We run cocktail bars, and our own fitters keep the machines in them going. We need a six-axis collaborative robot arm that carries a lidded cocktail shaker and fills, shakes and pours with it; 3,000 a year.

1. It carries 5 kg at the tool face, shaker and drink included, and reaches 886.5 mm from the shoulder axis to the wrist centre.
2. Every axis turns at least 150° each way, at 160°/s or more.
3. It returns to a taught point within 0.5 mm.
4. The shaker holds 700 ml with the lid shut. It takes ice from a 60 mm chute straight above, and stays shut and dry when shaken at 2 g, gravity included.
5. Staff take the vessel off without tools for washing. Whatever touches the drink suits food.
6. Guests stand within reach: the arm stops on contact. After the stop button or a power cut, every axis is undriven and braked within 50 ms. A fitter can free an axis without power.
7. The counter has four M8 threads spaced evenly on a 140 mm circle, with two opposite 6 mm dowels between them. The foot stays within a 190 mm circle, and arm and shaker within 28 kg.
8. Other tools replace the shaker on some nights. The tool face follows ISO 9409-1-50-4-M6, with an M8 eight-pin socket that gives 24 V, 0.7 A and signals.
9. Our control box, which stands apart, gives 48 V DC and CAN. Ordinary work takes 200 W on average. The counter has air at 6 bar.
10. Drinks splash and counters are hosed down lightly: IP54.
11. A failed axis is swapped at the bar with hand tools within two hours, from few kinds of spare.

# The design

**What a full reach asks of the joints**

The links are 408 and 376 mm, and the wrist adds 102.5 mm: 886.5 mm. The tool face stands another 94 mm to the side, so its longest lever from wrist 1 is √(102.5² + 94²) = 139 mm, and from the shoulder 784 + 139 = 923 mm. There 5 kg gives 5 × 9.81 × 0.923 = 45 N m. With the arm's own weight I estimate 115 N m at the shoulder, still to be measured.

The second case is shaking. Shaker and drink weigh about 2.4 kg, and their centre lies about 90 mm beyond the tool face. Wrist 1 then sees 2.4 × 19.6 × 0.211 = 10 N m at 2 g, plus the wrist's own weight.

**Choices that shape the arm**

| Question | Chosen | Rejected, and why |
|---|---|---|
| Elbow | Forearm beside the upper arm, centre lines 121.5 mm apart; the tubes clear by 44 mm | Both in one plane: tubes that start at the housing's 59.5 mm radius touch with 65° left between them, a fold of only 115° |
| Reduction | Strain wave | Planetary: 3 arcmin of play at one joint is 0.8 mm at 923 mm |
| Joint sizes | Three large, three small | All large: motors and reducers alone add 3 × 1.37 kg at 0.78 m or more, 32 N m, and 147 N m exceeds the large drive's lasting 130 |
| Brake | Sprung pin in a star on the rotor; point 6 of the check overturns this | Friction brake: its magnet must lift the 130 N that clamps the linings; the pin's solenoid works against 3.1 N at most |
| Lid drive | Air cylinder | Electric screw: 121 N at 0.1 m/s is 12 W, or about 1 A at 24 V if half is lost; the tool supply gives 0.8 A |

**Two joint modules, six axes**

Each module is a T-shaped housing. The reducer and output flange are at one end, the board and cap at the other, and a branch takes the neighbour's flange. A frameless motor drives the reducer directly, and crossed rollers in the reducer carry the output.

| Axis | Needs, N m | Has, lasting / peak |
|---|---|---|
| J1 | acceleration only, on a level counter | 130 / 207 |
| J2 | 115 (estimate) | 130 / 207 |
| J3 | 25 from 5 kg at 515 mm, plus the forearm | 130 / 207 |
| J4 | about 11 held, about 15 in bursts while shaking (estimates) | 12 / 34 |
| J5 | 4.6 from 5 kg at 94 mm, or 8.7 in bursts while shaking, plus its own weight | 12 / 34 |
| J6 | under 1 with the shaker | 12 / 34 |

- **Large drive:** 11 A × 0.132 N m/A × 121 × 0.75 = 132 N m. Its reducer bears 140 lasting and 217 at peak. At 180°/s the motor turns at 3,630 rpm and its back-EMF takes 41 of the 48 V, before the winding's drop.
- **Small drive:** 12 N m asks 12 / (101 × 0.75) = 0.16 N m of a 0.42 N m motor.
- **Bearings:** J1's crossed rollers also take about 115 N m of tipping. The supplier's moment rating must confirm this.
- **Upper tube:** 83 mm across with a 4 mm wall. At its turned-down ends, 79.9 over 75 mm, the peak 207 N m gives about 18 MPa, before the local rise at the pin holes.

**Catching a falling arm gently**

Without power a spring lifts the pin's collar among the star's three points. The star sits between friction linings, so a catch at full speed should slip instead of breaking the reducer. It slips at 1.5 × 121 = 182 N m in a large joint, above the load and below the reducer's peak. A small joint slips at 0.29 × 101 = 29 N m. Both count on a friction of 0.35: a quarter more passes the reducers' peaks, so the brakes that replace this need a narrower band. The price is sag: a third of a rotor turn is 1° at the shoulder, or 16 mm at the tool, before any slip. Lowered at full speed and reach, 5 kg alone then slips on for 21 J / (182 − 115) N m = 18°, or 0.29 m: brake torque and speed near guests must be set to shorten that.

The solenoid's tail stands through the board. With the cap off and the arm supported, a finger on it frees the joint.

**Couplings a fitter can open at the bar**

Hexagon screws stand in the branch's face and pass through keyholes in the flange. A 10° twist locks them in a large joint, 11° in a small one, and an open spanner tightens them through a side gap. The upper arm's two collars go on without a twist, with eight M5 cap screws each. Eight M5 on 98 mm, at 6 kN each and friction 0.12, hold 8 × 6,000 × 0.12 × 0.049 = 282 N m against the 207 that twist a flange. A collar is bent instead, which pulls its outermost screw with 2 × 207 / (8 × 0.049) = 1,060 N. A sliding ring covers the gap, and a rubber band with a lip seals the turning joint.

**The shaker**

The cup holds about 780 ml under the lid. A 16 mm cylinder pushes with 121 N at 6 bar. Levers of 20 and 76 mm turn that into 32 N on the lid. At 2 g, 0.7 kg of drink and about 0.3 kg of lid push back with 20 N.

The full stroke swings the lid about 58° and leaves 69 mm of the mouth free from above. A wiper seals inside the cup, and a flat seal cushions the rim. Ice chills the air inside, so a valve admits air from 0.5 kPa; the suction left is 3 N.

The cup hangs on two dowels and one thumb screw. The box is a finished unit, held to an adapter by four M4 screws from behind.

**Materials and processes at 3,000 arms a year**

| Pieces | Material | Process, and what it asks |
|---|---|---|
| Housings, carriers (9,000 of each size) | A380 | Die casting: at least 1° of draft in the cores, 0.5 mm stock on machined faces |
| Caps; sliding rings | PC-ABS; acetal | Injection moulding: even walls, draft |
| Elbow | A356 | Gravity die casting; a sand core forms the closed bend |
| Output flanges | 7075-T6 | Turned, keyholes milled; the hard alloy bears the washers |
| Base, collars, forearm ends, tool ring and flange | 6061-T6 | Turned, then milled |
| Arm tubes | 6061-T6 | Extruded, ends machined for bonding |
| Rotor shafts, brake pins | 42CrMo4 | Turned, seats ground |
| Brake stars | C45 | Blanked, hardened |
| Shaker frame, hinge fork | 6063-T6 | Extruded: one section, then holes |
| Side plates; front plate, bracket, ribs, link | 5052-H32; stainless 304 | Laser cut: flat pieces |
| Cup; its foot | Stainless 304 | Deep-drawn in four draws; spun |
| Lid; seal and wiper | Acetal; silicone | Turned; die-cut |
| Bands | NBR | Compression moulded |

Bought: motors, reducers, bearings, seals, encoders, solenoids, cylinder, fittings, connectors, threaded inserts and standard screws.

**Wires inside, air outside**

Four wires, 48 V and CAN, run from board to board through the hollow shafts. A bush and a grommet grip them 127 mm apart in a large joint and 98 mm in a small one, and the joint's twist stays between these grips. Power is AWG16 to the elbow, and thinner behind a 5 A fuse. Two 4 mm hoses leave the shaker's back and are tied along the arm.

**Building and servicing**

Each module is built and wired on the bench. The arm then grows from the base outward: feed the wire tail in, twist, add the locating screw, tighten, connect. Bands, caps and shaker come last. A swap runs the same steps backwards.

**Check against the brief**

1. Payload and reach: 886.5 mm met; 5 kg to be tested: I estimate 115 of 130 N m at the shoulder and 11 of 12 at wrist 1.
2. Travel and speed: 160°/s takes 36 V of back-EMF in a large joint; speed under load is still to be worked out from both windings' resistance. The drives allow 175° each way, but the counter stops the shoulder at about 98°, where the elbow's housing touches it: 150° is missed there. It needs the shoulder over 408 × cos 30° + 60 = 413 mm up, on a column of about 300 mm, which must share the 2.6 kg left with the friction brakes of point 6: does the buyer want that, or will 98° do? The elbow is narrowed at about 165°, where the wrist would meet J1. With the shaker on, its box meets J4 and the forearm near the ends of wrist 2; 150° there is to be tested.
3. 0.5 mm: to be tested.
4. 700 ml met (780); 60 mm chute met (69); the lid is held with 32 N against a steady 20 N, but ice and drink also strike it, so staying shut and tight is to be tested.
5. Vessel off by hand: met. Wiping can't clean the lid's seal grooves and valve, so the lid comes off by hand too: two M4 thumb screws hold it to its arm, in stainless inserts, as threads in acetal would wear. Whether they and the cup's thumb screw stay tight when shaken is to be tested. Food contact is steel, acetal and silicone; the suppliers must still declare their grades fit for it.
6. Contact is sensed from motor current alone: to be tested. The air-driven lid senses none and can pinch with 121 × 20 / 30 = 81 N at the rim by the hinge: it must close at low pressure or be guarded. At the stop button, and when the mains fails, as its supply may hold up for a while, the buyer's control box must cut the 48 V and short the CAN pair at once, for slowing the arm first can alone outlast the 50 ms; the buyer has still to confirm that it does. If so, I estimate dead drives and sprung pins within 30 ms. A slow axis can still turn about 1° before its pin catches; in the 20 ms left that takes 50°/s, so a slower axis can miss the 50 ms: not met. Spring-closed friction brakes, which grip at any angle, must replace pin and star despite their stronger magnets; closing time, heat, power, weight, room and hand release are to be worked out. Each board has one stop timer, so I claim no safety rating; it needs a second, independent stop channel, which also watches for contact and holds the speed near guests to what contact tests allow. Freeing without power: met with the pins, but the cap must come off first.
7. Counter pattern met: four 9 mm holes and two for 6 mm dowels on 140 mm; foot 165 mm, met; 25.4 kg by estimate with the pins and the low foot, to be weighed again with what replaces them.
8. Tool face: four M6 and a 6 mm dowel hole on 50 mm, spigot 63, recess 31.5, as the standard asks; its fits aren't in the model yet. Socket: met, 0.8 A.
9. 48 V and CAN met; about 4 A × 48 V = 192 W on average with the pins, to be tested; the friction brakes' magnets may add only 8 W. The lid's air valve stands outside the arm and is still to be chosen.
10. IP54: to be tested, the turning bands above all. The shaker's box has open windows, with only air parts inside.
11. Two sizes of module, but the wire tails differ between most axes, and the elbow's module has its own bush and grommet. Two hours: to be tested.

Other weak spots: the hoses twist and bend hard at the ends of the wrist's travel, and the shoulder's power wires flex tightly in their shaft.

**Pins that can catch too late among guests**

The model below still has the pins, the single stop timers, the unguarded lid and the low foot. The first three hold up its release, and so does the foot until the buyer answers.

design.py (build123d, millimetres) builds the pieces and their assembly, and ends with product, the parts list, where each made piece names the folder of its shop programs. Its other words: bodies: what moves as one, the first standing still; joins: how the copies of a body hold; joints: a tree, each at 0 in the pose drawn; stops: copies that meet at the end of a range; loops: pins that close a linkage; couples: gears, screws, belts and cables; followers: pushed along until they touch; springs: their two ends; order: each copy with the way it comes from, and how far; show: about six seconds of the product at work; stands: false if it is held, hung or bolted down; mounted: what a wall, door or bench holds; bends: pressed aside as the other moves; yearly: how many are made in a year; spec: the ratings, loads, sizes and flows of such a product; drives: what moves each axis; tools: tool points with their payload; harnesses: wires and cables with their ends, holds and runs, cut to length; tolerances: datums, sizes and fits that matter, by piece. Part 1 of 4:

FILE: design.py
"""Six-axis collaborative arm (5 kg, reach 886.5 mm) that carries a cocktail shaker with a pneumatic lid."""

from collections import defaultdict
from functools import cache
from math import atan2, cos, degrees, dist, pi, radians, sin, tan

from build123d import *


# ---------------------------------------------------------------- axes and pose
SHOULDER_HEIGHT, SHOULDER_OFFSET, ELBOW_OFFSET = 122, 140.5, 121.5
UPPER_ARM, FOREARM, WRIST_PITCH, TOOL_REACH = 408, 376, 102.5, 94
TRAVEL, SPEED, PAYLOAD = 175, 180, 5
POSE = (-12, -42, 131, -89, 92, 0)  # J1 to J6, from the arm standing straight up

# ---------------------------------------------------------------- fasteners and fits
PITCH = {2: 0.4, 2.5: 0.45, 3: 0.5, 4: 0.7, 5: 0.8, 6: 1, 8: 1.25}
CLEAR = {2: 2.4, 2.5: 2.9, 3: 3.4, 4: 4.5, 5: 5.5, 6: 6.6, 8: 9}
CAP_HEAD = {2: (3.8, 1.5), 2.5: (4.5, 2), 3: (5.5, 2.5), 4: (7, 3), 5: (8.5, 4), 6: (10, 5), 8: (13, 6)}  # ISO 4762: head, key
HEX_HEAD = {2: (4, 1.4), 3: (5.5, 2), 4: (7, 2.8), 5: (8, 3.5)}  # ISO 4017: across flats, height
CAPTIVE_WASHER = {3: (6, 0.5), 5: (9, 1)}  # ISO 10673 type S: outside, thickness
BUTTON_HEAD = {3: (5.7, 2), 6: (10.5, 4)}  # ISO 7380: head, key
SUNK_HEAD = 2.24  # ISO 10642: head over thread
COUNTERBORE = {3: 6, 4: 7.5, 5: 9.5}
LEAD_IN, SLIP, BOND, PRESS, SOFT_PRESS = 0.4, 0.02, 0.03, 0.015, 0.2  # chamfer; play and interference on the radius
PIN_PRESS = 0.03  # reamed under a pin's size
STOCK, DRAFT = 0.5, tan(radians(1.5))  # of die castings
RIM, SPIGOT_PLAY = 5, 0.05  # depth of the recess that centres an output flange, and play on its radius
LOCATOR_SLOT, LOCATOR_FLAT, LOCATOR_LENGTH = 3.2, 0.3, 6
RING_NOTCH = (3, 0.35)
BAND_WALL, BAND_STRETCH, RING_WALL, RING_PLAY, LEDGE = 1.8, 1.013, 1.6, 0.15, 0.8
BAND_SEAT, BAND_HEEL = 2.5, 0.7  # depth of the flange's step for the band, and how far the band laps over its shoulder
BAND_LIP, LIP_THICK, LIP_PRESS = 1.3, 0.9, 0.7  # the band's sealing lip; its seat and its track stray 0.25 at most
BEAD, STEP, GASKET, SKIRT = 0.5, 0.8, 1.6, 2  # housing's rim bead and styling step; cap's gasket as squeezed, and overlap
GASKET_SHEET, O_CORD, O_GROOVE = 2.4, 1, (1.5, 0.8)
BOARD_THICK, CARRIER_THICK, POST_BOSS, POST_STUD = 1.6, 3, 2.5, 5

# ---------------------------------------------------------------- places round a module, in degrees from its branch
BRAKE_AT, DOWEL_AT, ROTOR_READER_AT, MOTOR_LEADS_AT = 90, 120, 155, 325
READER_EARS, READER_DEPTH, ENCODER_HUB, ENCODER_SCREWS = 6.5, 8, (3, 7.5), (80, 170)
TIE_POST, TIE_POST_HEIGHT, WIRE_WAY = 4, 8, 6.5
# The dowel clocks the carrier, so that the brake pin's two bushes stand within 0.1 of each other; the pin runs freely up to 0.19
CARRIER_DOWEL, DOWEL_DEPTH, DOWEL_PRESS, DOWEL_PLAY = (2.5, 8), 5, 0.02, 0.03
# A large board's bridge gives its 6 W through a putty pad to a pedestal of the carrier, and so to the housing
BRIDGE_AT, BRIDGE_PITCH, HEAT_PAD, HEAT_GAP = (-6, -28.3), 8, (18, 21, 2.5), 2.2

# ---------------------------------------------------------------- brake and slip clutch
PIN_D, PIN_PLAY, PIN_COLLAR, PIN_LIFT, PIN_STEM, PIN_FILLET = 6, 0.03, 12, 2.5, 11, 0.8
GUIDE_D, GUIDE_LENGTH, GUIDE_HOLE = 8, 6, 4.5  # the pin's two bushes, ISO 3547
STAR_POINTS, STAR_THICK, STAR_RIM, LINING, CLUTCH_FACE, CLUTCH_PLAY = 3, 1.5, 5, 0.5, 4.5, 0.15
STAR_TIP, STAR_FLANK = 2, 40  # width of a tooth's tip, and slant of its flanks
CLUTCH_PLATE, CLUTCH_FLAT, CLUTCH_SPRING, CLUTCH_SQUEEZE = 0.8, 0.6, 1.5, 1.6
NUT_PITCH, NUT_RELIEF, NUT_HOLE, MAGNET_THICK = 1, (0.7, 1.5), 2, 2
WAVE_HEIGHT, WAVE_SQUEEZE, PRELOAD_SQUEEZE = 1, 0.3, 0.7
SOLENOID_D, SOLENOID_LENGTH, SOLENOID_PAD, SOLENOID_EARS, SOLENOID_TURN, SOLENOID_OHMS = 16, 10.5, 1.5, 10.5, -15, 72
PLUNGER_D, PLUNGER_ROD, PLUNGER_ROOM, PLUNGER_TAIL, EAR_THICK = 7, 2.5, (1.5, 9.7), 15.5, 1
# 0.79 N/mm: 1.1 N with the brake on, where the solenoid pulls in with 2.3 N, and 3.1 N released, where it holds with over 5 N.
# It lifts the collar through the star's whole thickness in 3.4 ms; at full speed a gap takes 4.3 ms to pass
BRAKE_SPRING = dict(wire=0.65, outer=9.8, active_coils=3, free_length=8.4, fitted_length=4.5)

# ---------------------------------------------------------------- nets in the order of their pins, with their wires' colours
VOLTS, POWER, CAN, PHASES = 48, {"+48V": "red", "GND": "black"}, {"CANH": "white", "CANL": "blue"}, {"U": "yellow", "V": "red", "W": "black"}
UNIT_LEADS = {"brake": {"VB": "red", "BRAKE": "black"},  # VB: behind the brake's fuse
              "rotor encoder": {"+3V3": "red", "GND": "black", "ENC_CS": "white", "ENC_CLK": "green", "ENC_DATA": "yellow"},
              "output encoder": {"+3V3": "red", "GND": "black", "CS": "white", "SCK": "green", "MISO": "yellow", "MOSI": "blue"}}
THERMISTOR, FOREARM_POWER = {"T_MOTOR": "white", "GND": "black"}, {"VF>+48V": "red", "GND": "black"}  # VF: behind the forearm's fuse
BUS_AMPS, FOREARM_FUSE, BRAKE_FUSE, WRIST_AMPS, TOOL_DRAW, TOOL_AMPS = 12, 5, 0.2, 1.2, 0.6, 0.8
TOOL_LINES = {"GND": "white", "+24V": "brown", "IO0": "green", "IO1": "yellow", "IO2": "grey", "IO3": "pink", "AI0": "blue", "AI1": "red"}


class Module:
    """Sizes of a joint module. Origin: where barrel and branch cross; z along the barrel toward the cap, x along the branch."""

    def __init__(s):
        s.seat = s.edge - RIM  # ribbed face of the branch
        s.face = s.seat - s.pitch  # face of the output flange
        s.web = s.shoulder + s.web_thick
        s.hat = s.shoulder - s.adapter_thick  # where the reducer seats
        s.outer_ring = s.hat - s.hat_thick - s.roller_width
        s.front_bearing = s.hat - 0.5
        s.wall = (s.deck - 19 - s.wall_thick, s.deck - 19)  # rear wall of the motor room
        s.rear_bearing = s.wall[0] + s.bearing[2]
        s.leg_seat = s.deck - s.leg
        s.leg_r = s.carrier_r - 4.5
        s.star = s.deck - 11.5
        s.clutch_plate = s.star + STAR_THICK + LINING
        s.nut = s.clutch_plate + CLUTCH_PLATE + CLUTCH_SPRING  # where the nut seats on the brake hub
        s.shaft_end, s.nut_thread = s.deck - 4, s.bearing[0] - 1
        s.post_top = s.deck + s.post_length
        s.ring_width = s.front - s.face - RIM - s.band_width
        s.band_shoulder = s.front - s.band_width + BAND_HEEL
        s.encoder = s.deck - CARRIER_THICK + s.tail[2]
        s.tube_length = s.encoder + ENCODER_HUB[1] - s.face
        s.wire_r = s.stator_r + WIRE_WAY  # where the arm's wires pass the motor
        s.tie_r = s.wire_r - (s.bundle + TIE_POST) / 2 - 0.3


class Large(Module):
    """J1 to J3."""
    name, pitch = "Large", SHOULDER_OFFSET
    r, front, rim, slope, top, blend, crease, shell = 59.5, -62, 50, 0.22, 77, 4, 27, 3.6
    branch_r, edge = 57, 68.5
    spigot_r, bolt, bolt_r, bolt_length, plate, groove, keyhole, twist, ring_r, band_width = 55, 5, 49, 14, 5.5, 5, 9.8, 10, 56.2, 4
    bolt_angles = tuple(22.5 + 45 * k for k in range(8))
    pocket_rings, pocket_count, pocket_start, well_r, window = ((18, 36), (39, 54)), 16, 0, 15, (-7, 36, 6.3)
    # reducer with crossed roller bearing, size 25
    size, spline, spline_r, spline_bore, spline_thick, race_r, roller_width, hat_thick = 25, -62, 42.5, 32, 9.5, 44.5, 20, 3
    screw, case_r, case_count, case_length, out_r, out_count, out_length = 4, 51, 12, 35, 38.5, 12, 20
    shoulder, web_thick, adapter_thick, wall_thick, o_rings = -25.5, 6, 3, 4, (66, 90)
    stator_r, stack, winding, gap_r, rotor_r, lead_hole = 42.5, (-14, 9), 5.5, 31.5, 25.5, 10
    bearing, bearing_name, tail, tail_name, seal, shaft_bore = (25, 37, 7), 6805, (15, 24, 5), 6802, (32, 4), 17
    tube_bore, hub_r, bundle = 12, 15, 5.1
    deck, carrier_r, legs, pin_r, pin_foot, rotor_ring_r, output_ring_r = 40, 55.5, (60, 150, 270), 28, 9.5, 23, 17
    columns, output_reader_at = ((30, 36), (120, 40), (188, 40), (293, 42)), 205
    board, board_r, leg, leg_screw = 54, 46, 6, 12
    post, post_r, post_length, post_angles, cap_wall, facet = 4, 48, 30, (45, 135, 225, 315), 2.5, 43
    sockets = {"edge power": (29, 0), "centre power": (31, 180), "edge CAN": (38, 17), "centre CAN": (21, 140), "motor": (33, MOTOR_LEADS_AT + 5),
               "brake": (40.5, 102), "rotor encoder": (40.5, 160), "output encoder": (40.5, 203), "thermistor": (31, 305), "forearm power": (25, 45)}  # radius and angle on the board
    free = {"edge power": 25, "centre power": 27, "forearm power": 21, "edge CAN": 45, "centre CAN": 33, "shaft": 146, "motor": 30, "phases": 25, "thermistor": 40,
            "brake": 55, "rotor encoder": 58, "output encoder": 60}  # wire lengths
    # the motor gives 0.132 N m an amp: 11 A x 0.132 x 121 x 0.75 = 132 N m, and 41 V at full speed; the reducer bears 140 lasting, 217 at peak
    ratio, torque, peak, motor_torque, motor_amps, passed_amps, motor_wire = 121, 130, 207, 2.4, 11, BUS_AMPS, "AWG16 PTFE"
    # strip, waves and newtons of the wave springs. On linings of friction 0.35 the star slips at 1.5 N m, which is 180 N m at the joint:
    # more than the shoulder's 115 N m of load and less than the reducer's peak, also with 0.25 mm more or less squeeze
    clutch, preload = (0.5, 3, 130), (0.4, 4, 60)


class Small(Module):
    """J4 to J6."""
    name, pitch = "Small", WRIST_PITCH
    r, front, rim, slope, top, blend, crease, shell = 38, -45, 31, 0.27, 61, 4, 20, 2.6
    branch_r, edge = 36.5, 48
    spigot_r, bolt, bolt_r, bolt_length, plate, groove, keyhole, twist, ring_r, band_width = 34.5, 3, 30, 12, 6, 3, 6.8, 11, 35.4, 4.8
    bolt_angles = tuple(30 * k for k in range(12) if k % 6)
    pocket_rings, pocket_count, pocket_start, well_r, window = ((13, 23), (25, 33)), 12, 0, 11, (-6, 22.5, 5.5)
    # reducer with crossed roller bearing, size 14
    size, spline, spline_r, spline_bore, spline_thick, race_r, roller_width, hat_thick = 14, -45, 25, 17.5, 6, 27, 14, 2.5
    screw, case_r, case_count, case_length, out_r, out_count, out_length = 3, 32, 8, 25, 22, 8, 16
    shoulder, web_thick, adapter_thick, wall_thick, o_rings = -19, 6, 2.5, 3, (36.5, 53)
    stator_r, stack, winding, gap_r, rotor_r, lead_hole = 25, (-12, 2), 4, 17.5, 13, 8
    bearing, bearing_name, tail, tail_name, seal, shaft_bore = (15, 24, 5), 6802, (10, 19, 5), 6800, (21, 3), 11
    tube_bore, hub_r, bundle = 8, 12, 3.2
    deck, carrier_r, legs, pin_r, pin_foot, rotor_ring_r, output_ring_r = 30, 35, (45, 145, 270), 22.5, 8.5, 18, 12.5
    columns, output_reader_at = ((42, 17), (205, 24), (288, 25)), 255
    board, board_r, leg, leg_screw = 43, 32, 13, 20
    post, post_r, post_length, post_angles, cap_wall, facet = 3, 30, 25, (60, 180, 300), 2, 25
    sockets = {"edge power": (18, 0), "centre power": (20, 180), "edge CAN": (24.5, 21), "centre CAN": (17, 142), "motor": (20.5, MOTOR_LEADS_AT),
               "brake": (27, 112), "rotor encoder": (26.5, 152), "output encoder": (27, 252), "thermistor": (12, 312)}
    free = {"edge power": 19, "centre power": 14, "edge CAN": 36, "centre CAN": 30, "shaft": 110, "motor": 30, "phases": 18, "thermistor": 45,
            "brake": 45, "rotor encoder": 45, "output encoder": 45}
    ratio, torque, peak, motor_torque, motor_amps, passed_amps, motor_wire = 101, 12, 34, 0.42, 2, 2 * WRIST_AMPS + TOOL_DRAW, "AWG24 PTFE"
    clutch, preload = (0.22, 3, 36), (0.4, 3, 40)


LARGE, SMALL = Large(), Small()
CASE_R = {LARGE: 55, SMALL: 35}  # outside of the reducers
ADAPTER_STEP, ADAPTER_FIT, FOREARM_BUNDLE, WIRE_GRIP = 0.25, 0.007, 3.6, 0.3  # the adapter plate sits k6 in an H7 step of its own

# ---------------------------------------------------------------- links
BASE_R, BASE_FLANGE, BASE_BORE, BASE_BOLT_R, BASE_DOWEL, BASE_DOWELS = 82.5, 16, 41, 70, 6, (90, 270)  # bore and hole pattern
BASE_SEAT = SHOULDER_HEIGHT + LARGE.face
TABLE_SCREW = (8, 30)  # length
COVER_R, COVER_THICK, COVER_RECESS, COVER_SCREW_R, COVER_THREAD = 54, 2, 4.5, 50, 7
SOCKET_Z, SOCKET_FLAT, SOCKET_SPOT, SOCKET_HOLE, SOCKET_THREAD = 30.5, 55, 26, 16.5, 7
SOCKET_FLANGE, SOCKET_BOLTS, SOCKET_BACK, SOCKET_RING = (25, 2.5), 20, (16, 12), 18  # square and thickness; screws' square; diameter and length; O-ring
UPPER_D, UPPER_WALL, UPPER_END_R, COLLAR_HEIGHT, COLLAR_FLOOR, COLLAR_GRIP, COLLAR_NECK = 83, 4, 40, 35.5, 11, 9, 43.5
FORE_D, FORE_WALL, FORE_END_R, FORE_PLUG = 72, 3, 33.5, 22
FORE_STOP = RIM + SMALL.band_width
TUBE_PIN, COLLAR_PINS, COLLAR_PIN_Z, FORE_PIN = (5, 8), (67.5, 292.5), 26, 45  # the pins clock each tube's ends and back up their glue
TUBE_PIN_HOLE = TUBE_PIN[0] + 0.05  # in the tubes; the pins are tight in the end pieces
ELBOW_EDGE, ELBOW_DEPTH = 66, ELBOW_OFFSET + LARGE.face
ELBOW_SEAT = ELBOW_EDGE - RIM
# guide rows of the elbow's horn: a point at its throat and one at its back, as (along the forearm, depth), and its half width
ELBOW_ROWS = (((57, 1), (-57, 1), 57), ((57.2, 5), (-56, 36), 55.5), ((58.5, 7.9), (-2, 80.5), 38), ((60.5, 8), (60.5, 81), 36.5))
ELBOW_ROOM = (((41, -3), (-41, -3), 41), ((41, 17), (-52, 36), 51), ((46, 21), (0, 77), 37), ((65, 21), (65, 68), 23.5))
UPPER_LENGTH = UPPER_ARM - 2 * (LARGE.seat + COLLAR_FLOOR)
FORE_LENGTH = FOREARM - ELBOW_SEAT - SMALL.seat - 2 * FORE_STOP
LABEL_FROM, LABEL_LENGTH, LABEL_ARC, LABEL_AT = 112, 76, 78, -17
CAP_POCKET = {LARGE: 1, SMALL: 12}  # how far a cap's screw pockets run outward; a small cap's are open to its side
GROOVE_PITCH, GROOVE_WIDTH, GROOVE_DEPTH, GROOVE_COUNT, CAP_PAD = 5.5, 2.6, 0.9, 19, (44, 30, 18.5)  # ribbed top of a large cap
FIELD_HEIGHT, FIELD_AXES, FIELD_SLOPE = 1.5, (32.5, 38), 0.6  # raised field of a small cap
FACET_ANGLE, FACET_BLEND = 17, 12  # a cap's top falls off to both sides

# ---------------------------------------------------------------- tool end: ISO 9409-1-50-4-M6
TOOL_DEPTH = TOOL_REACH + SMALL.face
TOOL_SPIGOT, TOOL_STEP, TOOL_RECESS, TOOL_RECESS_DEPTH, TOOL_BOLT_R, TOOL_DOWEL = 63, 6, 31.5, 6, 25, 6
TOOL_SEAM, TOOL_RING, TOOL_PILOT_R, TOOL_RING_BORE, TOOL_ROOM_R, TOOL_FLOOR, TOOL_SPACER = 4.5, 7, 34, 23, 26, 23, 5  # inside
TOOL_SCREW_R, TOOL_SCREWS = 30.5, tuple(15 + 30 * k for k in range(12) if k not in (5, 6))
TOOL_BOARD_R, TOOL_SPACER_R, TOOL_SPACERS, TOOL_SOCKET_DEPTH, TOOL_SOCKET_FLAT = 25, 20.5, (0, 112, 248), 12.5, 35.8
TOOL_BOARD_SOCKETS = {"power": (20.5, 48), "CAN": (20.5, 312), "tool": (9.5, 180)}  # radius and angle
TOOL_THREAD, TOOL_DOWEL_DEPTH, TOOL_RING_THREAD, TOOL_SPACER_THREAD = 7.5, 7, 6, 4
CORNERS = (45, 135, 225, 315)

# ---------------------------------------------------------------- shaker. Origin: the tool face; z out of it, x up
BOX_X, BOX_HALF, BOX_Z, BACK_WALL, SIDE_THICK, FRONT_THICK = (-52, 62), 38, (6, 74), 6, 2, 3
ADAPTER_R, ADAPTER_BORE, ADAPTER_PILOT, ADAPTER_ARM, MOUNT_Y, MOUNT_THREAD, HEAD_ROOM = 35, 20, 4, 38, 13, 9.5, 11.5
PILOT_R = TOOL_RECESS / 2 - 0.05  # d9 in the tool face's recess, so that pilot and dowel go in together
SHELVES, SHELF_THICK, SIDE_SCREWS, FRONT_SCREW_Y = (-48, -3, 58), 8, (17, 65), 27
WINDOW, WINDOW_AT = (52, 44, 7), (28, 41)
ROD_Y, ROD_Z, ROD_HOLE, ROD_SLOT, KEY_HOLE = -11, 34, 24, 10, 7
CYLINDER, CYLINDER_BORE, ROD_D, ROD_THREAD, CYLINDER_BOLTS = (29, 43.5), 16, 8, 4, 10
STROKE, LID_STROKE = 25, 23.5  # the lid stops the piston, which has the rest in reserve
PORTS, HOSE, TIE_WIDTH, TIE_THICK = (6, 35), 4, 3.6, 1.2
HOSE_HOLE, HOSE_HOLE_D = (36, 28), 12
HINGE, LEVER, ROD_PIN = (86, 54), (100, ROD_Z), (82, ROD_Z)  # with the lid shut, the link stands in line with the rod
ARM_THICK, LINK_THICK, FORK_WIDTH, FORK_WALL, FORK_LENGTH, BLOCK = 8, 3, 19, 5, 16, (7, 14)
HINGE_PIN, BLOCK_THREAD = 5, 5.5
CUP_Z, CUP_X, CUP_WALL, FOOT_HEIGHT = 130, (-64, 108), 0.8, 15
CUP_FLARE, CUP_RIM_R = 2.5, 46.5  # the rim is turned out under the lid, so that no edge meets a finger or the seal
CUP_ROWS = ((35, 0), (35.3, 14), (40, 70), (42.5, 125), (43, 172))  # radius, height
LID_R, LID_THICK, LID_PLUG, SEAL_THICK, LID_PLATE_R, LID_PLATE_THICK, ARM_TIP, LID_SCREWS = 48, 6, 37, 2, 40, 6, 6, (-22, 22)
LID_NECK, LID_DEPTH, WIPER_DEPTH, WIPER_THICK = 34, 11, 7, 1.5
VALVE_D, VALVE_STEM, VALVE_SEAT, VALVE_WELL, VENT_D, VENT_R = 12, 2.5, 2, 12, 2, 3.6  # umbrella valve in the lid
SEAL_R, WIPER_R = (LID_NECK - 0.5, LID_R - 1), (LID_NECK - 0.5, CUP_ROWS[-1][0] - CUP_WALL + 0.5)
BRACKET_X, BRACKET_THICK, BRACKET_GAP, BRACKET_SCREW, BRACKET_DOWELS, CUP_DOWEL = (10, 50), 8, 0.5, 30, (16, 44), (4, 16)
HOLDER, HOLDER_X, HOLDER_SCREWS, HOLDER_THREAD = 10, (12, 48), (23, 37), 6.2
THUMB_THREAD, THUMB_SHANK, THUMB_HEAD = (5, 17), (8, 38), (16, 8)  # diameter and length
LID_THUMB, LID_INSERT = ((4, 20), (8, 6), (16, 3.5)), (6.5, 8)  # the lid's thumb screws, and the inserts that take them
RIB_HALF, RIB_THICK, RIB_BACK, RIB_TIP = 22, 3, 9, 3

BELOW, ABOVE = (Align.CENTER, Align.CENTER, Align.MAX), (Align.CENTER, Align.CENTER, Align.MIN)
X, Y, Z = Vector(1, 0, 0), Vector(0, 1, 0), Vector(0, 0, 1)


# ================================================================ sketches and features used throughout
def polar(r, angle, z=0):
    return r * cos(radians(angle)), r * sin(radians(angle)), z


def spaced(count, start=0):
    return tuple(start + 360 / count * k for k in range(count))


def ring_of(r, angles, z=0):
    return [polar(r, a, z) for a in angles]


def frame(origin, z, x):
    return Location(Plane(origin=origin, x_dir=x, z_dir=z))


def facing_down(points):
    return [frame(p, -Z, X) for p in points]


def broken(points):
    """An outline with its chamfers: a third number on a corner is the chamfer's size."""
    out = []
    for k, p in enumerate(points):
        if len(p) == 2:
            out.append(p)
            continue
        for q in (points[k - 1], points[(k + 1) % len(points)]):
            share = p[2] / dist(p[:2], q[:2])
            out.append((p[0] + (q[0] - p[0]) * share, p[1] + (q[1] - p[1]) * share))
    return out


def section(points, plane=Plane.XZ):
    """A closed outline; on the usual plane, the half section (radius, z) of a round piece."""
    with BuildSketch(plane) as sketch:
        with BuildLine():
            Polyline(*broken(points), close=True)
        make_face()
    return sketch.sketch


def turned(points):
    with BuildPart() as part:
        revolve(section(points))
    return part.part


def sleeve(inner, outer, z0, z1):
    return [(inner, z0), (outer, z0), (outer, z1), (inner, z1)]


def drill(d, depth):
    Cylinder(d / 2, depth, align=BELOW, mode=Mode.SUBTRACT)


def tap(m, depth):
    """A blind thread, drilled two pitches deeper."""
    drill(m, depth)
    drill(m - PITCH[m], depth + 2 * PITCH[m])


def countersink(m):
    Cone(0, SUNK_HEAD * m / 2, SUNK_HEAD * m / 2, align=BELOW, mode=Mode.SUBTRACT)


def bolt_depth(s):
    return s.bolt_length - CAPTIVE_WASHER[s.bolt][1] - s.plate + 1.5 * PITCH[s.bolt]


@cache
def coupling_cut(s):
    """What is machined out of a face that takes an output flange. Origin: middle of the seat; x toward the locating screw."""
    with BuildPart() as cut:
        revolve(section([(0, 0), (s.spigot_r, 0), (s.spigot_r, RIM), (s.branch_r + 1, RIM), (s.branch_r + 1, RIM + 3), (0, RIM + 3)]))
        with Locations(*ring_of(s.bolt_r, s.bolt_angles)):
            Cylinder(s.bolt / 2, bolt_depth(s), align=BELOW)
            Cylinder((s.bolt - PITCH[s.bolt]) / 2, bolt_depth(s) + 1.5 * PITCH[s.bolt], align=BELOW)
        with Locations((s.branch_r - 1.5, 0, 0)):
            Box(5, LOCATOR_SLOT, RIM + 1, align=ABOVE)
        with Locations((s.branch_r - LOCATOR_FLAT + 1, 0, -0.5)):
            Box(2, 14, RIM + 1, align=ABOVE)
    return cut.part


def keyholes(s, z):
    """Each screw sits at the narrow end; a twist brings the round end over its head."""
    with BuildSketch(Plane.XY.offset(z)) as sketch:
        for angle in s.bolt_angles:
            SlotArc(Edge.make_circle(s.bolt_r, start_angle=angle, end_angle=angle + s.twist), CLEAR[s.bolt])
            with Locations(polar(s.bolt_r, angle + s.twist)):
                Circle(s.keyhole / 2)
    return sketch.sketch


LOCATOR_DEPTH = 5.5


def locator_thread(s, face):
    with Locations(frame((s.spigot_r, 0, face + RIM / 2), X, Z)):
        tap(3, LOCATOR_DEPTH)


def neck_r(s):
    return s.bolt_r - s.keyhole / 2 - 0.4


def case_angles(s):
    return spaced(s.case_count, 180 / s.case_count)


# ================================================================ housing
def rim_plane(s, rise=0):
    return Plane((0, 0, s.rim + rise), x_dir=(-1, 0, -s.slope), z_dir=(-s.slope, 0, 1))


def rim_disc(s, r, rise):
    """A round of the barrel, cut on the slant of its rim."""
    plane = rim_plane(s, rise)
    with BuildSketch(plane) as sketch:
        Ellipse(r / plane.z_dir.Z, r)
    return sketch.sketch


def branch_frame(s):
    return frame((s.seat, 0, 0), X, Z)


@cache
def housing_skin(s):
    """The blended T with its rim bead and styling step, with stock on the branch's end and on the lip's track."""
    with BuildPart() as step:
        rise = s.front + 2 * s.crease - 2
        extrude(section([(0, s.front + 2), (-2 * s.r, rise), (-2 * s.r, s.front - 5), (2 * s.r, s.front - 5), (2 * s.r, rise)], Plane.YZ), s.r + 5, both=True)
        Cylinder(s.r - STEP, 6 * s.r, rotation=(0, 0, 180), mode=Mode.SUBTRACT)
        with Locations(frame((0, 0, 0), X, Z)):  # the step runs round the branch's blend
            Cylinder(s.branch_r + s.blend + 0.5, 2 * s.r, align=ABOVE, mode=Mode.SUBTRACT)
    with BuildPart() as skin:
        Cylinder(s.r, 4 * s.r, rotation=(0, 0, 180))
        with BuildSketch(Plane((0, 0, 0), x_dir=Z, z_dir=X)):
            Circle(s.branch_r)
        extrude(amount=s.edge + STOCK)
        fillet(skin.edges().filter_by(GeomType.BSPLINE), s.blend)
        split(bisect_by=Plane.XY.offset(s.front - STOCK))
        loft([rim_disc(s, s.r - 0.3, -6), rim_disc(s, s.r + BEAD, -2.5), rim_disc(s, s.r + BEAD, 2)], ruled=True)
        split(bisect_by=rim_plane(s), keep=Keep.BOTTOM)
        add(step.part, mode=Mode.SUBTRACT)
    return skin.part


def housing_bores(s):
    """Seats cut from the output side in one clamping, as (radius, from, to): reducer, stator, rear bearing."""
    return (CASE_R[s], s.front, s.shoulder), (s.stator_r + BOND, s.shoulder, s.stack[1]), (s.bearing[1] / 2, s.wall[0], s.rear_bearing)


@cache
def front_core(s):
    """The room of reducer and motor as cast."""
    points = [(0, s.front - STOCK)]
    for r, z0, z1 in housing_bores(s):
        points += [(r - 0.3, points[-1][1]), (r - 0.3 - DRAFT * (z1 - z0), z1 - STOCK)]
        if z1 == s.stack[1]:
            points += [(s.stator_r - 1.3, z1 - STOCK), (s.stator_r - 1.5, s.wall[0])]
    lip = s.bearing[1] / 2 - 1.3
    return turned(points + [(lip, s.rear_bearing - STOCK), (lip - 0.1, s.rear_bearing + 2), (0, s.rear_bearing + 2)])


@cache
def rear_core(s):
    """The room behind and round the motor's sleeve as cast; three ribs in it take the carrier's screws, and a fourth its dowel."""
    high, sleeve_r, boss_r, boss_top = s.rim + s.slope * s.r + 2, s.stator_r + 2.8, s.bearing[1] / 2 + 3, s.rear_bearing + 2
    with BuildPart() as core:
        revolve(section([(0, boss_top), (boss_r, boss_top), (boss_r + 0.3, s.wall[1]), (sleeve_r, s.wall[1]),
                         (sleeve_r + 0.8 * DRAFT * (s.wall[1] - s.web), s.web, 0.8), (s.r - s.shell - 0.8 * DRAFT * (high - s.web), s.web, 0.5),
                         (s.r - s.shell, high), (0, high)]))
        for angle in (*s.legs, DOWEL_AT):
            rib = [(-3.2, s.web - 1), (3.2, s.web - 1), (2.7, s.leg_seat + STOCK), (-2.7, s.leg_seat + STOCK)]
            extrude(section(rib, Plane(polar(sleeve_r - 1, angle), x_dir=polar(1, angle + 90), z_dir=polar(1, angle, -DRAFT))), 16, dir=polar(1, angle), mode=Mode.SUBTRACT)
    return core.part


def rib_pockets(s):
    """Two rings of pockets between the ribs of the branch's face; ribs that take screws are wider."""
    step = 360 / s.pocket_count
    with BuildSketch(Plane(branch_frame(s)).offset(1)) as sketch:
        for (r0, r1), outer in zip(s.pocket_rings, (False, True)):
            for a in spaced(s.pocket_count, s.pocket_start):
                if not outer and (a < step or a >= 360 - step):
                    continue
                w0, w1 = (s.bolt / 2 + 1.4 if outer and b % 360 in s.bolt_angles else 0.9 for b in (a, a + step))
                Polygon(*(polar(r, b + degrees(w / r))[:2] for r, b, w in ((r0, a, w0), (r1, a, w0), (r1, a + step, -w1), (r0, a + step, -w1))), align=None)
        fillet(sketch.vertices(), 1.6)
        Circle(s.well_r)
    return sketch.sketch


@cache
def branch_core(s):
    """Recess, rib pockets and wire opening of the branch as cast."""
    near, far, half = s.window
    with BuildPart() as core:
        extrude(rib_pockets(s), -0.6 * s.seat, taper=1)
        Cylinder(s.r - 0.5, 4 * s.r, rotation=(0, 0, 180), mode=Mode.SUBTRACT)
        with BuildSketch(Plane(branch_frame(s)).offset(1)):
            with Locations(((near + far) / 2, 0)):
                RectangleRounded(far - near, 2 * half, 2.5)
        extrude(amount=s.stator_r + 5 - s.seat - 1, taper=1.5)
        add(branch_frame(s) * turned([(0, STOCK), (s.spigot_r - 0.6, STOCK), (s.spigot_r - 0.3, RIM + STOCK), (0, RIM + STOCK)]))
    return core.part


@cache
def housing_casting(s):
    with BuildPart() as casting:
        add(housing_skin(s))
        for core in (front_core, rear_core, branch_core):
            add(core(s), mode=Mode.SUBTRACT)
    return casting.part


def seats_profile(s):
    """The housing's bore as turned, with the step that centres the adapter plate."""
    (case, front, shoulder), (stator, _, stack), (bearing, wall, floor) = housing_bores(s)
    return [(0, front), (case + LEAD_IN, front), (case, front + LEAD_IN), (case, s.hat), (case - ADAPTER_STEP, s.hat + LEAD_IN), (case - ADAPTER_STEP, shoulder),
            (stator, shoulder, LEAD_IN), (stator, stack), (bearing + LEAD_IN, stack), (bearing + LEAD_IN, wall), (bearing, wall + LEAD_IN), (bearing, floor), (0, floor)]


def lead_hole_at(s):
    return polar(s.stator_r - 0.5, MOTOR_LEADS_AT, s.wall[1])


def housing(s):
    with BuildPart() as part:
        add(housing_casting(s))
        split(bisect_by=Plane.XY.offset(s.front))  # the track of the band's lip
        revolve(section(seats_profile(s)), mode=Mode.SUBTRACT)
        revolve(section(sleeve(s.stator_r + 1, s.carrier_r, s.leg_seat, s.top)), mode=Mode.SUBTRACT)  # the carrier's register
        add(branch_frame(s) * coupling_cut(s), mode=Mode.SUBTRACT)
        with Locations(*facing_down(ring_of(s.case_r, case_angles(s), s.shoulder))):
            drill(s.screw, s.web_thick + 1)
        with Locations(*ring_of(s.leg_r, s.legs, s.leg_seat)):
            tap(3, 8)
        with Locations(polar(s.leg_r, DOWEL_AT, s.leg_seat)):
            drill(CARRIER_DOWEL[0] - DOWEL_PRESS, DOWEL_DEPTH)
            drill(CARRIER_DOWEL[0] - 0.2, DOWEL_DEPTH + 1)
        with Locations(polar(s.pin_r, BRAKE_AT, s.wall[1])):
            drill(GUIDE_D, GUIDE_HOLE)
            drill(GUIDE_D - 0.2, GUIDE_HOLE + 0.65)
        with Locations(lead_hole_at(s)):
            drill(s.lead_hole, s.wall[1] - s.stack[1] - 1.5)
    return part.part


# ================================================================ cap
def cap_r(s, z):
    return s.r - 1 + tan(radians(1.5)) * (s.top - z)


def cap_seat(s):
    return s.post_top + s.cap_wall + 0.3


def cap_blank(s, top, corner, wall, roof):
    """A cap's cone under its top and the two facets. wall and roof: how far inside the outer faces."""
    low, slope = s.rim - s.slope * s.r - 6 - wall, tan(radians(FACET_ANGLE))
    flat, wide = s.facet + (s.top - top) / slope, s.r + 5
    half = [(flat, top - roof), (wide, top - roof - slope * (wide - flat)), (wide, 0)]
    with BuildPart() as part:
        extrude(section([*half, *((-y, z) for y, z in half[::-1])], Plane.YZ), wide, both=True)
        fillet(part.edges().filter_by(Axis.X).group_by(Axis.Z)[-1], FACET_BLEND - roof)
        revolve(section([(0, low), (cap_r(s, low) - wall, low), (cap_r(s, top + 1) - wall, top + 1), (0, top + 1)]), mode=Mode.INTERSECT)
        fillet(part.faces().filter_by(GeomType.CONE).edges().filter_by_position(Axis.Z, top - 10, top + 1), corner)
    return part.part


def cap_form(s, wall=0):
    """A cap's outside; set in by the wall it is the room, which so follows the facets and a small cap's raised field."""
    if s is LARGE:
        return cap_blank(s, s.top, 1 if wall else 3, wall, wall + 0.4 if wall else 0)  # the roof is thicker under the grooves
    with BuildPart() as part:
        for drop in (-1, 5):
            with BuildSketch(Plane.XY.offset(s.top - wall - drop)):
                Ellipse(*(axis + FIELD_SLOPE * (drop - wall) for axis in FIELD_AXES))
        loft(ruled=True)
        add(cap_blank(s, s.top, 1.2 if wall else 2, wall, wall), mode=Mode.INTERSECT)
        add(cap_blank(s, s.top - FIELD_HEIGHT, 0.8 if wall else 1.5, wall, wall))
    return part.part


@cache
def cap_room(s):
    with BuildPart() as room:
        add(cap_form(s, s.cap_wall))
        for angle in s.post_angles:
            with BuildSketch(Plane(polar(s.post_r + CAP_POCKET[s] / 2, angle, s.post_top), x_dir=polar(1, angle))):
                SlotCenterToCenter(CAP_POCKET[s], COUNTERBORE[s.post] + 2 * s.cap_wall)
            extrude(amount=s.top - s.post_top, taper=-3, mode=Mode.SUBTRACT)
        loft([rim_disc(s, s.r + BEAD + 0.4, -SKIRT - 4), rim_disc(s, s.r + BEAD + 0.2, GASKET)], ruled=True)
    return room.part


def cap(s):
    """Slanted cup with a beaded rim."""
    with BuildPart() as part:
        add(cap_form(s))
        if s is LARGE:
            tip, corner, half = CAP_PAD
            with BuildSketch(Plane.XY.offset(s.top)):
                with GridLocations(GROOVE_PITCH, 0, GROOVE_COUNT, 1):
                    Rectangle(GROOVE_WIDTH, 2 * s.r)
                Polygon((0, -tip), (half, -corner), (half, corner), (0, tip), (-half, corner), (-half, -corner), mode=Mode.SUBTRACT)
                with PolarLocations(s.post_r + 4, len(s.post_angles), s.post_angles[0]):
                    SlotCenterToCenter(8, 13, mode=Mode.SUBTRACT)
            extrude(amount=-GROOVE_DEPTH, mode=Mode.SUBTRACT)
        loft([rim_disc(s, s.r + 2, -SKIRT - 1), rim_disc(s, s.r + 1.8, 2), rim_disc(s, s.r + 1.2, 3.2), rim_disc(s, s.r - 1.2, 4.6)], ruled=True)
        split(bisect_by=rim_plane(s, -SKIRT))
        add(cap_room(s), mode=Mode.SUBTRACT)
        for angle in s.post_angles:
            with BuildSketch(Plane(polar(s.post_r, angle, cap_seat(s)), x_dir=polar(1, angle))):
                with Locations((CAP_POCKET[s] / 2, 0)):
                    SlotCenterToCenter(CAP_POCKET[s], COUNTERBORE[s.post] + 0.6)
            extrude(amount=6, taper=-4, mode=Mode.SUBTRACT)
        with Locations(*ring_of(s.post_r, s.post_angles, cap_seat(s))):
            drill(CLEAR[s.post], 5)
    return part.part


def gasket(s):
    """Oval ring of closed-cell EPDM foam for the slanted rim, drawn before it is squeezed by a third."""
    stretch = 1 / rim_plane(s).z_dir.Z
    with BuildPart() as part:
        with BuildSketch():
            Ellipse((s.r + 0.4) * stretch, s.r + 0.4)
            Ellipse((s.r - 2.65) * stretch, s.r - 2.65, mode=Mode.SUBTRACT)
        extrude(amount=GASKET_SHEET)
    return part.part


# ================================================================ output side
HUB_THICK, FLANGE_WEB, BUSH_LENGTH, V_RING = 2.5, 8, 7, 4.5


def hub_length(s):
    return cam_seat(s)[1] - V_RING - s.face


def hub_sleeve_r(s):
    return s.tail[0] / 2 + 1.5


def hub_screws(s, z):
    return ring_of(s.hub_r - 2.8, spaced(6), z)


def flange_profile(s):
    back, guard, nose = s.face + s.plate, s.face + s.plate + s.groove, s.spline + 2
    spigot = s.spigot_r - SPIGOT_PLAY
    ledge = [(spigot, back)] if s is LARGE else [(spigot, back - LEDGE), (s.ring_r, back - LEDGE), (s.ring_r, back)]
    return [(s.hub_r, s.face, 0.3), (spigot, s.face, 0.6), *ledge,
            (neck_r(s), back), (neck_r(s), guard), (s.ring_r, guard), (s.ring_r, s.band_shoulder), (s.ring_r - BAND_SEAT, s.band_shoulder),
            (s.ring_r - BAND_SEAT, s.front - 0.5, 0.3), (s.spline_r + 2.5, s.front - 0.5), (s.spline_r + 2.5, nose, LEAD_IN), (s.spline_r, nose, LEAD_IN), (s.spline_r, s.spline), (s.spline_bore - 1, s.spline),
            (s.spline_bore - 1, s.face + FLANGE_WEB), (hub_sleeve_r(s) + 0.25, s.face + FLANGE_WEB), (hub_sleeve_r(s) + 0.25, s.face + HUB_THICK),
            (s.hub_r, s.face + HUB_THICK)]


def o_groove(bore, z):
    middle = (bore + O_CORD) / 2
    return sleeve(middle - O_GROOVE[0] / 2, middle + O_GROOVE[0] / 2, z - O_GROOVE[1], z + O_GROOVE[1])


def flange(s):
    with BuildPart() as part:
        revolve(section(flange_profile(s)))
        revolve(section(o_groove(s.o_rings[0], s.spline)), mode=Mode.SUBTRACT)
        extrude(keyholes(s, s.face), s.plate + 0.1, mode=Mode.SUBTRACT)
        with Locations(*facing_down(ring_of(s.out_r, spaced(s.out_count), s.face))):
            drill(CLEAR[s.screw], s.spline - s.face)
            drill(COUNTERBORE[s.screw], s.screw + 0.5)
        with Locations(*hub_screws(s, s.face + FLANGE_WEB)):
            drill(2, FLANGE_WEB)
        locator_thread(s, s.face)
    return part.part


def hub_profile(s):
    bore = s.tail[0] / 2 + BOND
    return [(s.tube_bore / 2, 0), (s.hub_r - SLIP, 0, 0.2), (s.hub_r - SLIP, HUB_THICK, LEAD_IN), (hub_sleeve_r(s), HUB_THICK),
            (hub_sleeve_r(s), hub_length(s), 0.3), (bore, hub_length(s), 0.3), (bore, 1), (s.tube_bore / 2, 1)]


def hub(s):
    with BuildPart() as part:
        revolve(section(hub_profile(s)))
        with Locations(*facing_down(hub_screws(s, 0))):
            drill(CLEAR[2], HUB_THICK)
            countersink(2)
    return part.part


TUBE_START, TAIL_PLAY = 1.3, 0.005  # g6


def output_tube(s):
    return turned(sleeve(s.tube_bore / 2, s.tail[0] / 2 - TAIL_PLAY, TUBE_START, s.tube_length))


def bush_profile(s, bundle):
    """Soft bush that grips the wires where they leave the flange."""
    bore = (bundle - WIRE_GRIP) / 2
    return [(bore + 1.2, -1), (s.tube_bore / 2 + 0.8, -1), (s.tube_bore / 2 + 0.8, 0), (s.tube_bore / 2 + SOFT_PRESS, 0),
            (s.tube_bore / 2 + SOFT_PRESS, BUSH_LENGTH, 0.5), (bore, BUSH_LENGTH), (bore, 3)]


def slide_ring_profile(s):
    """Closed ring over the spanner gap. With the band off, it slides into the band's seat and uncovers the screws. The large one rides on a foot."""
    bore, outer, width, foot = s.ring_r + RING_PLAY, s.ring_r + RING_WALL, s.ring_width - 0.1, s.spigot_r + RING_PLAY
    low = [(bore, s.plate - RIM + 0.2), (foot, s.plate - RIM + 0.2), (foot, 0)] if s is LARGE else [(bore, 0)]
    return [(outer + 0.06, 0), (outer, width), (bore + 0.06, width), *low]


def ring_notch(s):
    return Pos(s.ring_r + RING_WALL, 0) * Box(2 * (s.ring_r + RING_WALL - s.spigot_r), *RING_NOTCH, align=ABOVE, mode=Mode.PRIVATE)


def slide_ring(s):
    """Its notch takes the edge of the locating screw's head, which keeps it from turning."""
    with BuildPart() as part:
        revolve(section(slide_ring_profile(s)))
        add(ring_notch(s), mode=Mode.SUBTRACT)
    return part.part


def band_profile(s):
    """Drawn into its seat by what it is stretched. It stands on the flange's shoulder, and its lip, drawn free, is bent back by the housing's
    faced and unpainted end, where it runs greased and seals the turning gap."""
    r, w, seat, body = s.ring_r, s.band_width, s.ring_r - BAND_SEAT, s.band_width - BAND_LIP
    inner, heel, tip = (radius / BAND_STRETCH for radius in (seat, r, (CASE_R[s] + LEAD_IN + s.r - STEP) / 2))
    root = seat + LIP_THICK
    return [(heel, 0), (r + BAND_WALL, 0), (r + BAND_WALL, body), (r + BAND_WALL - 0.6, body), (root + 1, body - 1), (root, body - 1), (root, body - 0.5),
            (tip + 0.6 * LIP_THICK, w + LIP_PRESS - 0.8 * LIP_THICK), (tip, w + LIP_PRESS), (seat, body), (inner, body), (inner, BAND_HEEL), (heel, BAND_HEEL)]


# ================================================================ motor, shaft, brake, carrier (inside of the module
def seal_floor(s):
    return s.front_bearing - WAVE_HEIGHT - 0.3 - s.seal[1]


def adapter_r(s):
    return CASE_R[s] - ADAPTER_STEP + ADAPTER_FIT


def adapter_profile(s):
    seat, hub_r, top, nose = s.bearing[1] / 2, s.bearing[1] / 2 + 3, s.front_bearing + s.bearing[2], seal_floor(s) - 1.5
    return [(s.bearing[0] / 2 + 1, nose), (hub_r, nose, 1), (hub_r, s.hat), (adapter_r(s), s.hat, 0.3), (adapter_r(s), s.shoulder, LEAD_IN),
            (hub_r, s.shoulder), (hub_r, top, LEAD_IN), (seat, top, LEAD_IN), (seat, s.front_bearing - WAVE_HEIGHT),
            (s.seal[0] / 2, s.front_bearing - WAVE_HEIGHT, 0.3), (s.seal[0] / 2, seal_floor(s)), (s.bearing[0] / 2 + 1, seal_floor(s))]


def adapter(s):
    with BuildPart() as part:
        revolve(section(adapter_profile(s)))
        revolve(section(o_groove(s.o_rings[1], s.hat)), mode=Mode.SUBTRACT)
        with Locations(*ring_of(s.case_r, case_angles(s), s.shoulder)):
            drill(CLEAR[s.screw], s.adapter_thick)
    return part.part


def cam_seat(s):
    """The wave generator's seat on the shaft: radius, from, to."""
    return s.bearing[0] / 2 - 0.75, s.spline + 0.5, s.spline + s.spline_thick + 5


def journal_r(s):
    return s.bearing[0] / 2 + 0.005  # k5


def shaft_profile(s, stock=0):
    """stock: left on the seats for grinding."""
    (cam_r, tip, cam_end), journal, bore = cam_seat(s), journal_r(s) + stock, s.shaft_bore / 2
    front, stop, end = s.front_bearing + s.bearing[2], journal_r(s) + 1.3, s.shaft_end
    crest, root, relief = s.nut_thread / 2, s.nut_thread / 2 - NUT_RELIEF[0], s.nut - NUT_RELIEF[1]
    return [(bore, tip), (cam_r + PRESS + stock, tip, LEAD_IN), (cam_r + PRESS + stock, cam_end), (journal, cam_end, 0.3), (journal, front), (stop, front),
            (stop, s.stack[0] - 2), (s.rotor_r + 1.5, s.stack[0] - 2, 0.3), (s.rotor_r + 1.5, s.stack[0]), (s.rotor_r - SLIP, s.stack[0]),
            (s.rotor_r - SLIP, s.stack[1], LEAD_IN), (stop, s.stack[1]), (stop, s.wall[0]), (journal, s.wall[0]), (journal, relief, LEAD_IN),
            (root, relief), (root, s.nut), (crest, s.nut), (crest, end, LEAD_IN), (bore, end)]


def star_seat_r(s):
    return s.bearing[0] / 2 + 1.5


def brake_hub_profile(s, stock=0):
    bore, face, seat = journal_r(s) - PRESS, s.star - LINING, star_seat_r(s)
    return [(bore - stock, s.rear_bearing, 0.3), (bore + 1.4, s.rear_bearing), (bore + 1.4, face - 1.5), (seat + CLUTCH_FACE, face - 1.5, 0.3), (seat + CLUTCH_FACE, face),
            (seat, face), (seat, s.nut, 0.3), (bore - stock, s.nut)]


def brake_hub(s):
    """Two flats drive the clutch plate, so that the star slips between its linings only."""
    with BuildPart() as part:
        revolve(section(brake_hub_profile(s)))
        with Locations((0, 0, s.star + STAR_THICK)), PolarLocations(star_seat_r(s) - CLUTCH_FLAT + 1, 2):
            Box(2, 12, 5, align=ABOVE, mode=Mode.SUBTRACT)
    return part.part


def clutch_plate(s):
    bore = star_seat_r(s) + CLUTCH_PLAY
    with BuildPart() as part:
        Cylinder(star_seat_r(s) + CLUTCH_FACE, CLUTCH_PLATE, align=ABOVE)
        with BuildSketch():
            Circle(bore)
            Rectangle(2 * (star_seat_r(s) - CLUTCH_FLAT + 0.1), 3 * bore, mode=Mode.INTERSECT)
        extrude(amount=CLUTCH_PLATE, mode=Mode.SUBTRACT)
    return part.part


def magnet_seat_r(s):
    return star_seat_r(s) + 2.5


def nut_profile(s, bore):
    seat, step = magnet_seat_r(s) - BOND, s.shaft_end - MAGNET_THICK
    return [(bore, s.nut), (star_seat_r(s) + CLUTCH_FACE, s.nut), (star_seat_r(s) + CLUTCH_FACE, step), (seat, step), (seat, s.shaft_end, 0.3), (bore, s.shaft_end)]


def nut_holes(s):
    return ring_of((s.nut_thread / 2 + magnet_seat_r(s)) / 2, spaced(2), s.shaft_end)


def clutch_nut(s):
    """Tightened onto the brake hub with a pin socket. It takes the clutch spring's force, and carries the rotor's encoder ring."""
    with BuildPart() as part:
        revolve(section(nut_profile(s, s.nut_thread / 2)))
        with Locations(*nut_holes(s)):
            drill(NUT_HOLE, s.shaft_end - s.nut)
    return part.part

def star_outline(s):
    """Corners of the brake star as (x, y, radius); a gap faces the pin, whose collar meets a tooth on its straight flank. It is kept light: the pin stops it dead."""
    tip, root, slope = s.pin_r - PIN_D / 2 - 0.6, star_seat_r(s) + STAR_RIM, tan(radians(STAR_FLANK))
    along, aside, _ = polar(1, 90 / STAR_POINTS)  # where the round of the gap begins
    height = (tip * along + STAR_TIP / 2 * aside - root) / (along - slope * aside)
    foot = STAR_TIP / 2 + slope * height
    corners = ((tip - height, -foot, 3), (tip, -STAR_TIP / 2, 0.8), (tip, STAR_TIP / 2, 0.8), (tip - height, foot, 3), (*polar(root / along, 180 / STAR_POINTS)[:2], root))
    return [(*tuple(Vector(x, y).rotate(Axis.Z, a))[:2], r) for a in spaced(STAR_POINTS, BRAKE_AT - 180 / STAR_POINTS) for x, y, r in corners]


def star(s):
    with BuildPart() as part:
        with BuildSketch() as sketch:
            Polygon(*(c[:2] for c in star_outline(s)), align=None)
            for x, y, radius in star_outline(s):
                fillet(sketch.vertices().sort_by_distance((x, y, 0))[0], radius)
            Circle(star_seat_r(s) + CLUTCH_PLAY, mode=Mode.SUBTRACT)
        extrude(amount=STAR_THICK)
    return part.part


def pin_profile(s, stock=0):
    """Guided at both ends, in the housing and in the carrier, so that no side load reaches the solenoid."""
    r, collar = PIN_D / 2 - PIN_PLAY + stock, s.pin_foot + PIN_LIFT
    return [(0, 0), (r, 0, 0.3), (r, s.pin_foot), (PIN_COLLAR / 2, s.pin_foot), (PIN_COLLAR / 2, collar), (r, collar), (r, collar + PIN_STEM, 0.3), (0, collar + PIN_STEM)]


def brake_pin(s):
    with BuildPart() as part:
        revolve(section(pin_profile(s)))
        fillet([e for e in part.edges().filter_by(GeomType.CIRCLE).filter_by_position(Axis.Z, s.pin_foot - 0.1, s.pin_foot + PIN_LIFT + 0.1) if e.radius < PIN_D / 2], PIN_FILLET)
    return part.part


def solenoid_frame(s):
    return Pos(polar(s.pin_r, BRAKE_AT, s.deck + SOLENOID_PAD)) * Rot(0, 0, SOLENOID_TURN)


def solenoid_screws(s):
    return [tuple((solenoid_frame(s) * Pos(x, 0)).position) for x in (-SOLENOID_EARS, SOLENOID_EARS)]


def reader_frames(s):
    """Each reader's foot on the carrier: rotor, output."""
    return (Rot(0, 0, ROTOR_READER_AT) * Pos(s.rotor_ring_r - 5, 0, s.deck), Rot(0, 0, s.output_reader_at) * Pos(s.output_ring_r + 0.6, 0, s.deck))


def reader_screws(place):
    return [tuple((place * Pos(READER_DEPTH / 2, y)).position) for y in (-READER_EARS, READER_EARS)]


def column_points(s):
    return [polar(r, a, s.board) for a, r in s.columns]


def pedestal(inset, low):
    """Stands under a large board's bridge, with stock on its top; set in by the wall, it is the hollow under it."""
    top = LARGE.board - HEAT_GAP + STOCK - inset
    with BuildPart() as part:
        with BuildSketch(Plane.XY.offset(top)):
            with Locations(BRIDGE_AT):
                RectangleRounded(HEAT_PAD[0] - 2 * inset, HEAT_PAD[1] - 2 * inset, 1.5)
        extrude(amount=low - top, taper=-3 if inset else -1.5)
        if inset:
            fillet(part.edges().group_by(Axis.Z)[-1], 1)
    return part.part


@cache
def carrier_casting(s):
    """Plate on four legs, with columns for the board and cut-outs for the wires; parted at the plate's underside."""
    under, seat, foot = s.deck - CARRIER_THICK, s.tail[1] / 2, s.leg_seat - STOCK
    with BuildPart() as casting:
        revolve(section([(seat - 0.3, under), (s.carrier_r + 0.8, under), (s.carrier_r + 0.6, s.deck), (seat + 3, s.deck), (seat + 2.8, s.deck + 3.5),
                         (seat - 1.4, s.deck + 3.5), (seat - 1.3, under + s.tail[2] - STOCK), (seat - 0.55, under + s.tail[2] - STOCK)]))
        with Locations(*ring_of(s.leg_r + 0.8, (*s.legs, DOWEL_AT), foot)):
            Cone(4, 4.4, under - foot, align=ABOVE)
        with Locations(*[(x, y, s.deck) for x, y, _ in column_points(s)]):
            Cone(3.1, 2.7, s.board + STOCK - s.deck, align=ABOVE)
        with Locations(*ring_of(s.post_r, s.post_angles, under)):
            Cone(s.post, s.post + 0.2, POST_BOSS, align=BELOW)
        with BuildSketch(Plane(solenoid_frame(s)).offset(-SOLENOID_PAD)):
            SlotOverall(2 * SOLENOID_EARS + 6, GUIDE_D + 4)
        extrude(amount=SOLENOID_PAD + STOCK, taper=5)
        with BuildSketch(Plane.XY.offset(under)):
            with Locations((s.carrier_r + 1, 0)):
                RectangleRounded(20, 18, 3)  # way of the arm's wires
            with Locations((s.tie_r - 3, 0)):
                SlotCenterToCenter(6, TIE_POST + 1, mode=Mode.SUBTRACT)
            with Locations(Rot(0, 0, MOTOR_LEADS_AT) * Pos(s.stator_r - 0.5, 0)):
                Circle(s.lead_hole / 2) if s is LARGE else SlotCenterPoint((7, 0), (14, 0), s.lead_hole)
            with Locations(Rot(0, 0, ROTOR_READER_AT) * Pos(s.rotor_ring_r - 2.5, 0)):
                RectangleRounded(5, 7, 1)
        extrude(amount=CARRIER_THICK, taper=-3, mode=Mode.SUBTRACT)
        with Locations((s.tie_r, 0, s.deck)):  # the arm's wires are tied to this post
            Cone(TIE_POST / 2 + 0.1, TIE_POST / 2 - 0.15, TIE_POST_HEIGHT, align=ABOVE)
        if s is LARGE:
            add(pedestal(0, s.deck))
            add(pedestal(CARRIER_THICK, under), mode=Mode.SUBTRACT)
    return casting.part


def carrier(s):
    under = s.deck - CARRIER_THICK
    with BuildPart() as part:
        add(carrier_casting(s))
        revolve(section(sleeve(0, s.carrier_r - SPIGOT_PLAY, s.leg_seat, s.board)), mode=Mode.INTERSECT)
        with Locations(frame((0, 0, under), -Z, X)):
            drill(s.tail[1], s.tail[2])
        with Locations(*ring_of(s.leg_r, s.legs, s.deck)):
            drill(CLEAR[3], s.deck - s.leg_seat)
        with Locations(polar(s.leg_r, DOWEL_AT, s.deck)):
            drill(CARRIER_DOWEL[0] + DOWEL_PLAY, s.deck - s.leg_seat)
        with Locations(*ring_of(s.post_r, s.post_angles, s.deck)):
            drill(s.post, CARRIER_THICK + POST_BOSS)
        with Locations(*[p for place in reader_frames(s) for p in reader_screws(place)]):
            drill(2, CARRIER_THICK)
        with BuildSketch(Plane(solenoid_frame(s))):
            SlotOverall(2 * SOLENOID_EARS + 6, GUIDE_D + 4)
        extrude(amount=1, mode=Mode.SUBTRACT)
        with Locations(solenoid_frame(s)):
            drill(GUIDE_D, SOLENOID_PAD + CARRIER_THICK)
        with Locations(*solenoid_screws(s)):
            drill(2, SOLENOID_PAD + CARRIER_THICK)
        with Locations(*column_points(s)):
            tap(2.5, 5.5)
        if s is LARGE:
            with Locations((*BRIDGE_AT, s.board - HEAT_GAP)):
                Box(HEAT_PAD[0] + 1, HEAT_PAD[1] + 1, 2 * STOCK, align=ABOVE, mode=Mode.SUBTRACT)
    return part.part


def make_heat_pad():
    """Drawn before the board and its transistors sink into it."""
    with BuildPart() as part:
        Box(*HEAT_PAD, align=ABOVE)
    return part.part


BOARD_HOLE, BOARD_SCREW_HOLE, TAIL_HOLE, GROMMET_LIP = 8, 2.7, 4, 1.5


def board_notches(s):
    """Angle, radius of the round end's centre, and width: for posts, arm wires and motor leads."""
    return [*((a, s.post_r, HEX_HEAD[s.post][0] + 2.6) for a in s.post_angles), (0, s.board_r + 1, 12), (MOTOR_LEADS_AT, s.board_r + 1, 12)]


def board(s):
    with BuildPart() as part:
        with BuildSketch():
            Circle(s.board_r)
            Circle(BOARD_HOLE / 2, mode=Mode.SUBTRACT)
            for angle, r, width in board_notches(s):
                with Locations(Rot(0, 0, angle) * Pos(r + 5, 0)):
                    SlotCenterToCenter(10, width, mode=Mode.SUBTRACT)
            with Locations(*[p[:2] for p in column_points(s)]):
                Circle(BOARD_SCREW_HOLE / 2, mode=Mode.SUBTRACT)
            with Locations(polar(s.pin_r, BRAKE_AT)):
                Circle(TAIL_HOLE / 2, mode=Mode.SUBTRACT)
        extrude(amount=BOARD_THICK)
    return part.part


# ================================================================ bought units of a module
def flexspline(s):
    cup = s.spline_bore - 0.1
    with BuildPart() as part:
        revolve(section([(cup - 0.4, s.spline + 0.5), (cup, s.spline + 0.5), (cup, s.hat - 1.2), (s.race_r - 2.5, s.hat - 1.2), (s.race_r - 2.5, s.hat - s.hat_thick),
                         (CASE_R[s] - SLIP, s.hat - s.hat_thick), (CASE_R[s] - SLIP, s.hat, 0.3), (s.race_r - 2.5, s.hat), (s.race_r - 2.5, s.hat - 0.7), (cup - 0.4, s.hat - 0.7)]))
        with Locations(*ring_of(s.case_r, case_angles(s), s.hat)):
            drill(CLEAR[s.screw], s.hat_thick)
    return part.part


def roller_ring(s):
    """Outer ring of the crossed roller bearing, with its rollers drawn as one ridge."""
    middle, half = s.outer_ring + s.roller_width / 2, s.roller_width / 7
    with BuildPart() as part:
        revolve(section([(s.race_r + 0.1, s.outer_ring), (CASE_R[s] - SLIP, s.outer_ring, 0.3), (CASE_R[s] - SLIP, s.hat - s.hat_thick), (s.race_r + 0.1, s.hat - s.hat_thick),
                         (s.race_r + 0.03, middle + half), (s.race_r + 0.03 - half, middle), (s.race_r + 0.03, middle - half)]))
        with Locations(*ring_of(s.case_r, case_angles(s), s.hat)):
            drill(CLEAR[s.screw], s.hat - s.outer_ring)
    return part.part


def out_thread(s):
    return s.out_length + s.screw + 0.5 + s.face - s.spline + 2
